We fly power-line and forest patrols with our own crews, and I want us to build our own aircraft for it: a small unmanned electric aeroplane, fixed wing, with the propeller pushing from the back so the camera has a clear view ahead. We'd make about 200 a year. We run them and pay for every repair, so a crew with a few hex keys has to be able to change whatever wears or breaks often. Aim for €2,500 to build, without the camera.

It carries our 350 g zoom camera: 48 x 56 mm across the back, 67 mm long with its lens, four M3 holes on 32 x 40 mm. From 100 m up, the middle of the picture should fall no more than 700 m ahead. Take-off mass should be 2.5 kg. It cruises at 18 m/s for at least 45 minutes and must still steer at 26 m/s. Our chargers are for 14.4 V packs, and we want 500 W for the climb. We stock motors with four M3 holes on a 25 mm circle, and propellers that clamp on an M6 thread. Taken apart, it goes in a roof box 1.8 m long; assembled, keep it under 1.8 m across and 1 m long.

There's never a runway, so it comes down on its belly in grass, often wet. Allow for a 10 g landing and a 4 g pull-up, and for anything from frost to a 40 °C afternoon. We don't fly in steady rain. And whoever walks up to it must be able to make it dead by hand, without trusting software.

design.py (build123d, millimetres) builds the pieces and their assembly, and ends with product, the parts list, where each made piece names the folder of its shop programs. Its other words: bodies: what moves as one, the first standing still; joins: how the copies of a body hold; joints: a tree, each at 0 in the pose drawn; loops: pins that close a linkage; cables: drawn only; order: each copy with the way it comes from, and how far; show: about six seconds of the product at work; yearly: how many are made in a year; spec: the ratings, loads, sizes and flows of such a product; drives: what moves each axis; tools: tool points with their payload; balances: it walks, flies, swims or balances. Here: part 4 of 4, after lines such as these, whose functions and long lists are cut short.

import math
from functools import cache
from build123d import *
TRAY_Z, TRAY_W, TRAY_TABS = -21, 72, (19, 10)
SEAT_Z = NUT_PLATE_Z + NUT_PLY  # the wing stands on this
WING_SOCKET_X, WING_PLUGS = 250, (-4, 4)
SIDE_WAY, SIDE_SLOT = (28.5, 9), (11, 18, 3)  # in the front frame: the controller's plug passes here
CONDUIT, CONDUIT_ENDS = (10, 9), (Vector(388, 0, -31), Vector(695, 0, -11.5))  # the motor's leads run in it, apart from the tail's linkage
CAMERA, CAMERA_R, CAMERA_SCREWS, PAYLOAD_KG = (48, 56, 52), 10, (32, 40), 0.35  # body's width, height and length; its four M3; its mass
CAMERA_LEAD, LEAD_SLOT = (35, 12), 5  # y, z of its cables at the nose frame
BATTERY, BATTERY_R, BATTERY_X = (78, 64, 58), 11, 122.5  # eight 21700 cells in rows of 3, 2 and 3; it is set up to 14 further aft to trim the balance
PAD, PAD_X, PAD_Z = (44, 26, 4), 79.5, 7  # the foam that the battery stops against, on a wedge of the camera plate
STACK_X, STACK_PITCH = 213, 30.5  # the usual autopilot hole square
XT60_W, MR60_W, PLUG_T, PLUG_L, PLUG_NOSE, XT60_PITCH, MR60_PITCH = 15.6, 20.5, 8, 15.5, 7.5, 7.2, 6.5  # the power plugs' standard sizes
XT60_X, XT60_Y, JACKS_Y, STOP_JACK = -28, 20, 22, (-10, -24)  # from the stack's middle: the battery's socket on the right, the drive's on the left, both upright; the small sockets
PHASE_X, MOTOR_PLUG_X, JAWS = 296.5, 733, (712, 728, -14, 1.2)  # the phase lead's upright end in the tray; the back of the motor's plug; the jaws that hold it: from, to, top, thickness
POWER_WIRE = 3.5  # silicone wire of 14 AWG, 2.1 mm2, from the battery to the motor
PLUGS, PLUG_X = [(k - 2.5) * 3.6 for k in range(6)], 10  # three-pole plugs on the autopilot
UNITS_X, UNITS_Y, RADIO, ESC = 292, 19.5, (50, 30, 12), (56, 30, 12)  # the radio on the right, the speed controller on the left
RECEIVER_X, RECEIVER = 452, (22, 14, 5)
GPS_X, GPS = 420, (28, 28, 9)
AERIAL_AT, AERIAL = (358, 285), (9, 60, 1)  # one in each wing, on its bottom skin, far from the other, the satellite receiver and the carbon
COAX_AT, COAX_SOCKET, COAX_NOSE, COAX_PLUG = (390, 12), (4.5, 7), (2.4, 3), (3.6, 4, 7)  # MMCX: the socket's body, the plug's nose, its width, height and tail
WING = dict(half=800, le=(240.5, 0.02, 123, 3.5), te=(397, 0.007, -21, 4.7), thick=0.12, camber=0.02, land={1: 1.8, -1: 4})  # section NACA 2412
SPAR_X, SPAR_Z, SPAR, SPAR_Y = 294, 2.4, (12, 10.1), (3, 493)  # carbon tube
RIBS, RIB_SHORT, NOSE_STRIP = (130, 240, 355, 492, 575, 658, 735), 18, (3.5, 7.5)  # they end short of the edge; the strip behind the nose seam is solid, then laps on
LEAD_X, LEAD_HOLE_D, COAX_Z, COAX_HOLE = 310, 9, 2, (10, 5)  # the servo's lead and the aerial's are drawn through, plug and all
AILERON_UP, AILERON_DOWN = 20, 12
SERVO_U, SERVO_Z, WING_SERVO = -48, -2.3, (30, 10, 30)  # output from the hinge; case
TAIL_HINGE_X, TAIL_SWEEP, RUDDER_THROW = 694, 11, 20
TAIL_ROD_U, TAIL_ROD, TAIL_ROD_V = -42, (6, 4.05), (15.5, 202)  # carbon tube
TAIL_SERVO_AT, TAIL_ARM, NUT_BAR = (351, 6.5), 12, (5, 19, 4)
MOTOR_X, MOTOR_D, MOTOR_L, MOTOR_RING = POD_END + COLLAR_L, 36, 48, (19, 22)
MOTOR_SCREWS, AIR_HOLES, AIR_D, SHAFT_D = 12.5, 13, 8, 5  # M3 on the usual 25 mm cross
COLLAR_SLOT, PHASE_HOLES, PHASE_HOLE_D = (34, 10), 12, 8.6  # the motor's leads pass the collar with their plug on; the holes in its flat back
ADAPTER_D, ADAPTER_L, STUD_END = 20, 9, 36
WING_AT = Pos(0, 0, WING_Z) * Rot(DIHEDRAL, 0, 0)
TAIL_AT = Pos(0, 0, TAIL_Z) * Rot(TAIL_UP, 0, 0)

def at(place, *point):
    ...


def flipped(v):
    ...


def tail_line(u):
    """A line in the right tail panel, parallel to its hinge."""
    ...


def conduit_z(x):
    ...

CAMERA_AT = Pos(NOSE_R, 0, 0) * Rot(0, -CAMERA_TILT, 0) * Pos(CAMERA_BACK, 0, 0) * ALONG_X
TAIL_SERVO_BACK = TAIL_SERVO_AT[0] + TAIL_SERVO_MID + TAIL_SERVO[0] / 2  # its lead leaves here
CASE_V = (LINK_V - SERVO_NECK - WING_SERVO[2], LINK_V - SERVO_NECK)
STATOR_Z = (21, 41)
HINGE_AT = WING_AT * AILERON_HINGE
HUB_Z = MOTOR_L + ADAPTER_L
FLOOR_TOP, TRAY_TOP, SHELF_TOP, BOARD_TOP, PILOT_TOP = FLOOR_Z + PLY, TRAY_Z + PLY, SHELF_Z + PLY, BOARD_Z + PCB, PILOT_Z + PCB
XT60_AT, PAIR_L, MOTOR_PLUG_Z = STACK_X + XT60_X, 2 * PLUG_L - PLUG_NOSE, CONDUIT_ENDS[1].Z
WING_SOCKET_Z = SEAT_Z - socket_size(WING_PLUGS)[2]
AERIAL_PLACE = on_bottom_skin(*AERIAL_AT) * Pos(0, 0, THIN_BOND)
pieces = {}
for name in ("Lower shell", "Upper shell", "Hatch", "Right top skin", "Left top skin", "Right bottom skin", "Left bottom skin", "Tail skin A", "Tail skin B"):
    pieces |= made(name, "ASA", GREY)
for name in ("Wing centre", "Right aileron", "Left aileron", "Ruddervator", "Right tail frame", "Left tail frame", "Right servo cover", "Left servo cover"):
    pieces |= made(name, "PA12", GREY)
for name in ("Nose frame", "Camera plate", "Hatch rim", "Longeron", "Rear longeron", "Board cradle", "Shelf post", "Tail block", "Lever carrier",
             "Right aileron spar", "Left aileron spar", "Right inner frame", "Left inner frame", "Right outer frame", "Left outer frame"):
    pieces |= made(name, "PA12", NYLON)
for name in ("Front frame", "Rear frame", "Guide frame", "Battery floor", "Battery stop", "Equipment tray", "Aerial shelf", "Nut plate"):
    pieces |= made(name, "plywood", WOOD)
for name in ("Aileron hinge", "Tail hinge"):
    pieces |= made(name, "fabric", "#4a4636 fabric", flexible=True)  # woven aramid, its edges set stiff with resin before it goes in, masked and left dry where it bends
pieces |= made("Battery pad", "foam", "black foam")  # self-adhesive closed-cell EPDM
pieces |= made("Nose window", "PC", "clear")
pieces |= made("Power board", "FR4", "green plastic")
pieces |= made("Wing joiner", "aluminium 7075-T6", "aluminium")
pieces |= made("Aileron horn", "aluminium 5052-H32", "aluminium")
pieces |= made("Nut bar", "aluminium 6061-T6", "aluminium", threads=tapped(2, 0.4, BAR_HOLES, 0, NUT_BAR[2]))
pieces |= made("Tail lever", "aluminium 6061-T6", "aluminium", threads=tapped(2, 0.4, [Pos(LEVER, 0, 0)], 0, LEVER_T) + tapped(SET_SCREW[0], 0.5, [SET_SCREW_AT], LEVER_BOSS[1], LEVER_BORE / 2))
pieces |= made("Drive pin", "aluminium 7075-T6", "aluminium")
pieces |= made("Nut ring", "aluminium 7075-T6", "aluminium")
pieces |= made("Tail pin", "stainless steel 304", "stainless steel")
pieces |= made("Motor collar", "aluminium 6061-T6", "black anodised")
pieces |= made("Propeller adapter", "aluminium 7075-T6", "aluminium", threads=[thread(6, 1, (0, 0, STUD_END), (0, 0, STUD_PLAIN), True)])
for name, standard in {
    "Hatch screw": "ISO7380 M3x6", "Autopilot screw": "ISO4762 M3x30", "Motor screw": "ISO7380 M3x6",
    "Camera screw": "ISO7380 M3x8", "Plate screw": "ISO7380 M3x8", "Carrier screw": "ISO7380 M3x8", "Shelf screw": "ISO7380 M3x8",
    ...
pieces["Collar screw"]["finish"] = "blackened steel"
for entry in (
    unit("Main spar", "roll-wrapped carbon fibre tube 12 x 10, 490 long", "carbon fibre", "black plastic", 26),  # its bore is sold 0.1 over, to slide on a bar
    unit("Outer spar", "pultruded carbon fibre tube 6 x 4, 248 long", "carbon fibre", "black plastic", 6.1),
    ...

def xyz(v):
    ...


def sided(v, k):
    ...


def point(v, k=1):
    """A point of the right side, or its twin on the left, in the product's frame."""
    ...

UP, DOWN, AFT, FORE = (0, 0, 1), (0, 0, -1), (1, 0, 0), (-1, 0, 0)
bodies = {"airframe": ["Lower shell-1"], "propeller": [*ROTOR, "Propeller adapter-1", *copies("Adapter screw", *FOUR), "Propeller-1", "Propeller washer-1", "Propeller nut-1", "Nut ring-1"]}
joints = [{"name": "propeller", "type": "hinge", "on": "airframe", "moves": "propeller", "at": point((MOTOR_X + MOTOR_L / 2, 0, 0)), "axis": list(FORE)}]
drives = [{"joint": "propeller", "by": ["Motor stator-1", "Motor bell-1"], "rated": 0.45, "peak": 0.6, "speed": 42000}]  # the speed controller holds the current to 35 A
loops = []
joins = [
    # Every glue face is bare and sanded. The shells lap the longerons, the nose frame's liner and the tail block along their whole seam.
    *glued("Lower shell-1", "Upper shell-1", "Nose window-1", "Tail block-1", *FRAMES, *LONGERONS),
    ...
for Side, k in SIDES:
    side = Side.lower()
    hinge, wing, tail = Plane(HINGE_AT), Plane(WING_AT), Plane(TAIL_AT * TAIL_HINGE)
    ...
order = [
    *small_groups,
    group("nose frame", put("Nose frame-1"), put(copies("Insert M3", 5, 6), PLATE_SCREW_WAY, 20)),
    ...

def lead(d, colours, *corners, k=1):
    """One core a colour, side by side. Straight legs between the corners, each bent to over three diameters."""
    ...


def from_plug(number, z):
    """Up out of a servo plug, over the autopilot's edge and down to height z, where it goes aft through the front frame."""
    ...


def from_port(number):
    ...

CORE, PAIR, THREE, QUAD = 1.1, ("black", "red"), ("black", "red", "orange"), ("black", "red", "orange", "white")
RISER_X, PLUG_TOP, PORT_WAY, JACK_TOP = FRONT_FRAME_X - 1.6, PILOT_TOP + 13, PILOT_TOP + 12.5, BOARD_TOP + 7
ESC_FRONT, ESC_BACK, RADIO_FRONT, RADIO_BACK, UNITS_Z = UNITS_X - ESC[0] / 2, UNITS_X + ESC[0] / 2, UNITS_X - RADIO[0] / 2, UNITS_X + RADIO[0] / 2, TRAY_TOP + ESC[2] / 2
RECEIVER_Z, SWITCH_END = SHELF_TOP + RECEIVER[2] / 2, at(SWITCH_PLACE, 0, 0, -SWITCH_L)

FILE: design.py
COAX, COAX_FOOT, COAX_TOP, BESIDE_DUCT = 1.3, SEAT_Z - COAX_SOCKET[1], SEAT_Z + 1 + COAX_PLUG[1] / 2, 11
WING_PLUG_TOP, PAIR_TOP, PHASE_TOP = WING_SOCKET_Z + 13, BOARD_TOP + PAIR_L, TRAY_Z + PAIR_L
VIDEO, CONTROL, CAMERA_PORT = 1.8, 2.6, at(CAMERA_AT, CAMERA[0] / 2, 8, -15)  # 75 ohm coax; four screened cores; where they leave the camera's sides
TREFOIL = [(0, 2.1), (-1.8, -1.05), (1.8, -1.05)]  # the three phase wires in the conduit and in the motor

# Rails
#   Battery, 14.4 V (12 to 16.8), 45 A: XT60 plug -> power board. Pulling the plug, through the opening in the hatch, isolates everything.
#   Drive, 14.4 V, 35 A, all in 14 AWG: power board, through two 30 A blade fuses side by side, the stop's transistor and the shunt -> XT60 -> speed controller (60 A)
#       -> MR60 -> phase lead -> MR60 -> motor. The controller reads the rotor's place from the windings, limits the current, and brakes by shorting them.
#       The fuses are good for 2 x 30 x 0.75 x 0.9 = 40 A, and pull out under the hatch. A short draws some 300 A and opens them within 0.3 s, before the battery's
#       protection acts; the other rails branch off ahead of them, so the aircraft still steers.
#   Payload, 14.4 V, 0.5 A: power board, through a 1.5 A fuse -> radio -> camera. Its video goes to the radio by coax; zoom, focus and trigger come from the autopilot.
#   Avionics, 5 V, 0.35 A: a slow 3 A fuse, a diode with a capacitor that bridges a short for 20 ms, and a 2 A converter of its own -> autopilot, with the voltage
#       and current signals -> receiver and satellite receiver.
#   Servos, 5.5 V, 5 A: a 4 A fuse and the second converter -> a 3 A fuse for the wing's pair and one for the tail's -> the autopilot's two servo banks.
#       Each servo holds its own driver and potentiometer, and stalls at 1.2 A; a short in one pair leaves the other, and the autopilot, alive.
#   Autopilot plugs from the left: speed controller, left tail servo, left and right aileron servo (by the wing socket), right tail servo, receiver.
#   Autopilot ports: satellite receiver with compass, camera, radio.
#   Aerials, each by a socket under the wing: the radio's in the right wing, the receiver's in the left.
#   Stop: the arming switch behind the wing is wired to the power board, and no software is in its way. At "run" it holds the drive's transistor on (1 mA).
#       At "stop" that turns off, and the other contact shuts down the servos' converter. A broken lead cuts the motor and leaves the servos working.
# The small plugs on the power board, the radio and the camera, and the power lead's further ground cores, are not drawn
cables = [
    *lead(CORE, THREE, *from_plug(0, 0), (252, PLUGS[0], 0), (252, PLUGS[0], UNITS_Z), (ESC_FRONT, PLUGS[0], UNITS_Z)),
    *lead(CORE, THREE, *from_plug(5, 14), (262, PLUGS[5], 14), (280, 28, 18), (350, 28, 18), (385, 17, 14), (430, 17, RECEIVER_Z),
          (RECEIVER_X, 17, RECEIVER_Z), (RECEIVER_X, RECEIVER[1] / 2, RECEIVER_Z)),
    *lead(CORE, QUAD, *from_port(0), (258, -15, PORT_WAY), (280, -29, PORT_WAY), (360, -29, PORT_WAY), (392, -9, 15), (GPS_X - GPS[0] / 2, -9, 15)),
    *lead(CORE, THREE, (STACK_X + STOP_JACK[0], STOP_JACK[1], JACK_TOP), (STACK_X + STOP_JACK[0], STOP_JACK[1], 0), (218, -32.5, 2), (246, -32.5, 6),
          (270, -36, 9), (380, -36, 9), (394, -29, 9), (410, -27, 9), (440, -20, 19), (SWITCH_END.X, 0, 19), SWITCH_END),
    *lead(CORE, QUAD, *from_port(2), (254, 15, PORT_WAY), (254, 15, UNITS_Z), (RADIO_FRONT, 15, UNITS_Z)),
    *lead(CORE, PAIR, (STACK_X, -JACKS_Y, JACK_TOP), (STACK_X, -JACKS_Y, -2), (219, 2, -2), (248, 4, -2), (258, 9, UNITS_Z), (RADIO_FRONT, 9, UNITS_Z)),
    *lead(CORE, (*QUAD, "yellow", "blue"), (STACK_X, JACKS_Y + 1, JACK_TOP), (STACK_X, JACKS_Y + 1, 15), (STACK_X - 8, 13, 15), (STACK_X - 8, 13, PILOT_TOP)),
    *[core for d, colours, z, y in ((CORE, PAIR, CAMERA_LEAD[1] + 1.3, 30), (VIDEO, ("grey",), CAMERA_LEAD[1] - 1, 25)) for core in lead(
        d, colours, (CAMERA_PORT.X, CAMERA_PORT.Y, z), (CAMERA_PORT.X, CAMERA_LEAD[0], z), (190, CAMERA_LEAD[0], z), (230, y, z), (244, y, z), (258, y, UNITS_Z), (RADIO_FRONT, y, UNITS_Z))],
    *lead(CONTROL, ("black",), flipped(CAMERA_PORT), (CAMERA_PORT.X, -CAMERA_LEAD[0], CAMERA_LEAD[1]), (165, -CAMERA_LEAD[0], CAMERA_LEAD[1]), (190, -27, 25),
          (*from_port(1)[0][:2], 25), from_port(1)[0]),
    *lead(COAX, ("grey",), (RADIO_BACK, 23, UNITS_Z), (328, 23, UNITS_Z), (328, 23, 20), (378, COAX_AT[1], 18), (*COAX_AT, 18), (*COAX_AT, COAX_FOOT)),
    *lead(COAX, ("grey",), (RECEIVER_X, RECEIVER[1] / 2, RECEIVER_Z), (RECEIVER_X, 16, RECEIVER_Z), (402, 16, 18), (*COAX_AT, 18), (*COAX_AT, COAX_FOOT), k=2),
]
for n, (side, lift), colour in zip((-1, 0, 1), TREFOIL, ("black", "yellow", "red")):
    x, y, arch, sag = PHASE_X + n * MR60_PITCH, n * 5 - UNITS_Y, 16.5 - 2.5 * n, -35.6 - 3.6 * n
    in_belly = [Vector(along, side, lift - 38.6) for along in (330 - 4 * n, 364)]
    in_conduit = [Vector(along, side, conduit_z(along) + lift) for along in (CONDUIT_ENDS[0].X - 5, CONDUIT_ENDS[1].X + 3)]
    pole = MOTOR_PLUG_Z - n * MR60_PITCH
    cables += [
        *lead(POWER_WIRE, (colour,), (ESC_BACK, y, UNITS_Z), (ESC_BACK + 11.5, y, UNITS_Z), (ESC_BACK + 11.5, y, arch), (x, 0, arch), (x, 0, PHASE_TOP)),
        # The phase lead's slack is one loop in the belly, under the tray; aft of it the lead passes under the servos, and lies in the conduit
        *lead(POWER_WIRE, (colour,), (x, 0, TRAY_Z), (x, 0, sag), (260, 0, sag), (260, -22, sag + 6.5), (302 - 4 * n, -22, sag + 6.5), *in_belly, *in_conduit,
              (MOTOR_PLUG_X - PAIR_L - 4.2, 0, pole), (MOTOR_PLUG_X - PAIR_L, 0, pole)),
        *lead(POWER_WIRE, (colour,), (MOTOR_PLUG_X, 0, pole), (MOTOR_PLUG_X + 3.8, 0, pole), *[(MOTOR_X + z - 2.5, side, lift - PHASE_HOLES) for z in (0, STATOR_Z[0])]),
    ]
for k, pole in ((1, "red"), (2, "black")):
    y = XT60_Y + XT60_PITCH / 2 * (-1 if k == 1 else 1)
    way = SIDE_WAY[0] - (3.5 if k == 1 else -0.5)
    cables += [
        *lead(POWER_WIRE, (pole,), (BATTERY_X + BATTERY[0] / 2, y, 21), (XT60_AT, y, 21), (XT60_AT, y, PAIR_TOP)),
        *lead(POWER_WIRE, (pole,), (XT60_AT, y, PAIR_TOP), (XT60_AT, y, 20), (206, way, 20), (226, way, 12), (248, way, 12), (250, y + 3, UNITS_Z), (ESC_FRONT, y + 3, UNITS_Z), k=2),
        *lead(CORE, THREE, *from_plug(3, 15), (WING_SOCKET_X, WING_PLUGS[1], 15), (WING_SOCKET_X, WING_PLUGS[1], WING_SOCKET_Z), k=k),
        # The loops in these two let the wing lift off far enough to unplug it
        *lead(CORE, THREE, (WING_SOCKET_X, WING_PLUGS[1], WING_PLUG_TOP), (WING_SOCKET_X, WING_PLUGS[1], 43), (260, BESIDE_DUCT, 42), (282, BESIDE_DUCT, 35), (334, BESIDE_DUCT, 35), (334, BESIDE_DUCT, 46),
              at(WING_AT, LEAD_X, BESIDE_DUCT, SPAR_Z), at(HINGE_AT, SERVO_U - 2, CASE_V[0], SERVO_Z), k=k),
        *lead(COAX, ("grey",), (COAX_AT[0] - COAX_PLUG[2], COAX_AT[1], COAX_TOP), (342, BESIDE_DUCT, COAX_TOP), (342, BESIDE_DUCT, 46),
              *[at(WING_AT, AERIAL_AT[0], span_y, COAX_Z) for span_y in (BESIDE_DUCT, RIBS[1] + 5)], at(AERIAL_PLACE, 0, 4 - AERIAL[1] / 2, AERIAL[2]), k=k),
        *lead(CORE, THREE, *from_plug(4, 9), (262, PLUGS[4], 9), (280, 30, 13), (340, 30, 13),
              (372, TAIL_SERVO_AT[1], 9), (372, TAIL_SERVO_AT[1], -30), (TAIL_SERVO_BACK, TAIL_SERVO_AT[1], -30), k=k),
    ]

product = {
    "name": "Storm 60 fixed-wing pusher UAV",
    "yearly": 200,
    "balances": True,  # it flies; on the ground it lies on its belly and one wing tip, where the propeller cannot turn
    "pieces": pieces,
    "bodies": bodies,
    "joins": joins,
    "joints": joints,
    "loops": loops,
    "drives": drives,
    "tools": [{"on": "Camera plate-1", "at": point(at(CAMERA_AT, 0, 0, -CAMERA[2] / 2)), "payload_kg": PAYLOAD_KG}],
    "cables": cables,
    "order": order,
    "show": [
        {"move": {"propeller": 360}, "seconds": 1},
        {"move": {"propeller": 1080, "right aileron": -AILERON_UP, "left aileron": AILERON_DOWN}, "seconds": 1, "steady": True},
        {"move": {"propeller": 1800, "right aileron": AILERON_DOWN, "left aileron": -AILERON_UP}, "seconds": 1, "steady": True},
        {"move": {"propeller": 2520, "right aileron": 0, "left aileron": 0, "right ruddervator": -RUDDER_THROW, "left ruddervator": -RUDDER_THROW}, "seconds": 1, "steady": True},
        {"move": {"propeller": 3240, "right ruddervator": RUDDER_THROW, "left ruddervator": RUDDER_THROW}, "seconds": 1, "steady": True},
        {"move": {"propeller": 3960, "right ruddervator": RUDDER_THROW, "left ruddervator": -RUDDER_THROW}, "seconds": 1, "steady": True},
        {"move": {"propeller": 4680, "right ruddervator": 0, "left ruddervator": 0}, "seconds": 1, "steady": True},
    ],
    "spec": {
        "size": [MOTOR_X + MOTOR_L + STUD_END, 2 * WING["half"], None], "volts": 14.4,
        "grams": 2500, "watts": 500,
        "mates": [["Motor collar-1", f"PCD {2 * MOTOR_SCREWS:g}"], ["Propeller adapter-1", "M6"]],
        "loads": [
            *[{"on": f"Main spar-{k}", "newtons": 50, "way": list(UP), "at": point(at(WING_AT, SPAR_X, 350, SPAR_Z), k)} for k in (1, 2)],  # lift at 4 g
            *[{"on": f"Tail spar-{k}", "newtons": 13, "way": xyz(-sided(Plane(TAIL_AT).z_dir, k)), "at": point(at(tail_line(TAIL_ROD_U), 0, 0, 160), k)} for k in (1, 2)],  # full rudder at 26 m/s
            {"on": "Propeller adapter-1", "newtons": 27, "way": list(FORE), "at": point((MOTOR_X + HUB_Z, 0, 0))},  # static thrust at 35 A
            {"on": "Camera plate-1", "newtons": 100, "way": list(FORE), "at": point((PAD_X, 0, PAD_Z))},  # camera and battery in a 10 g landing
        ],
    },
}
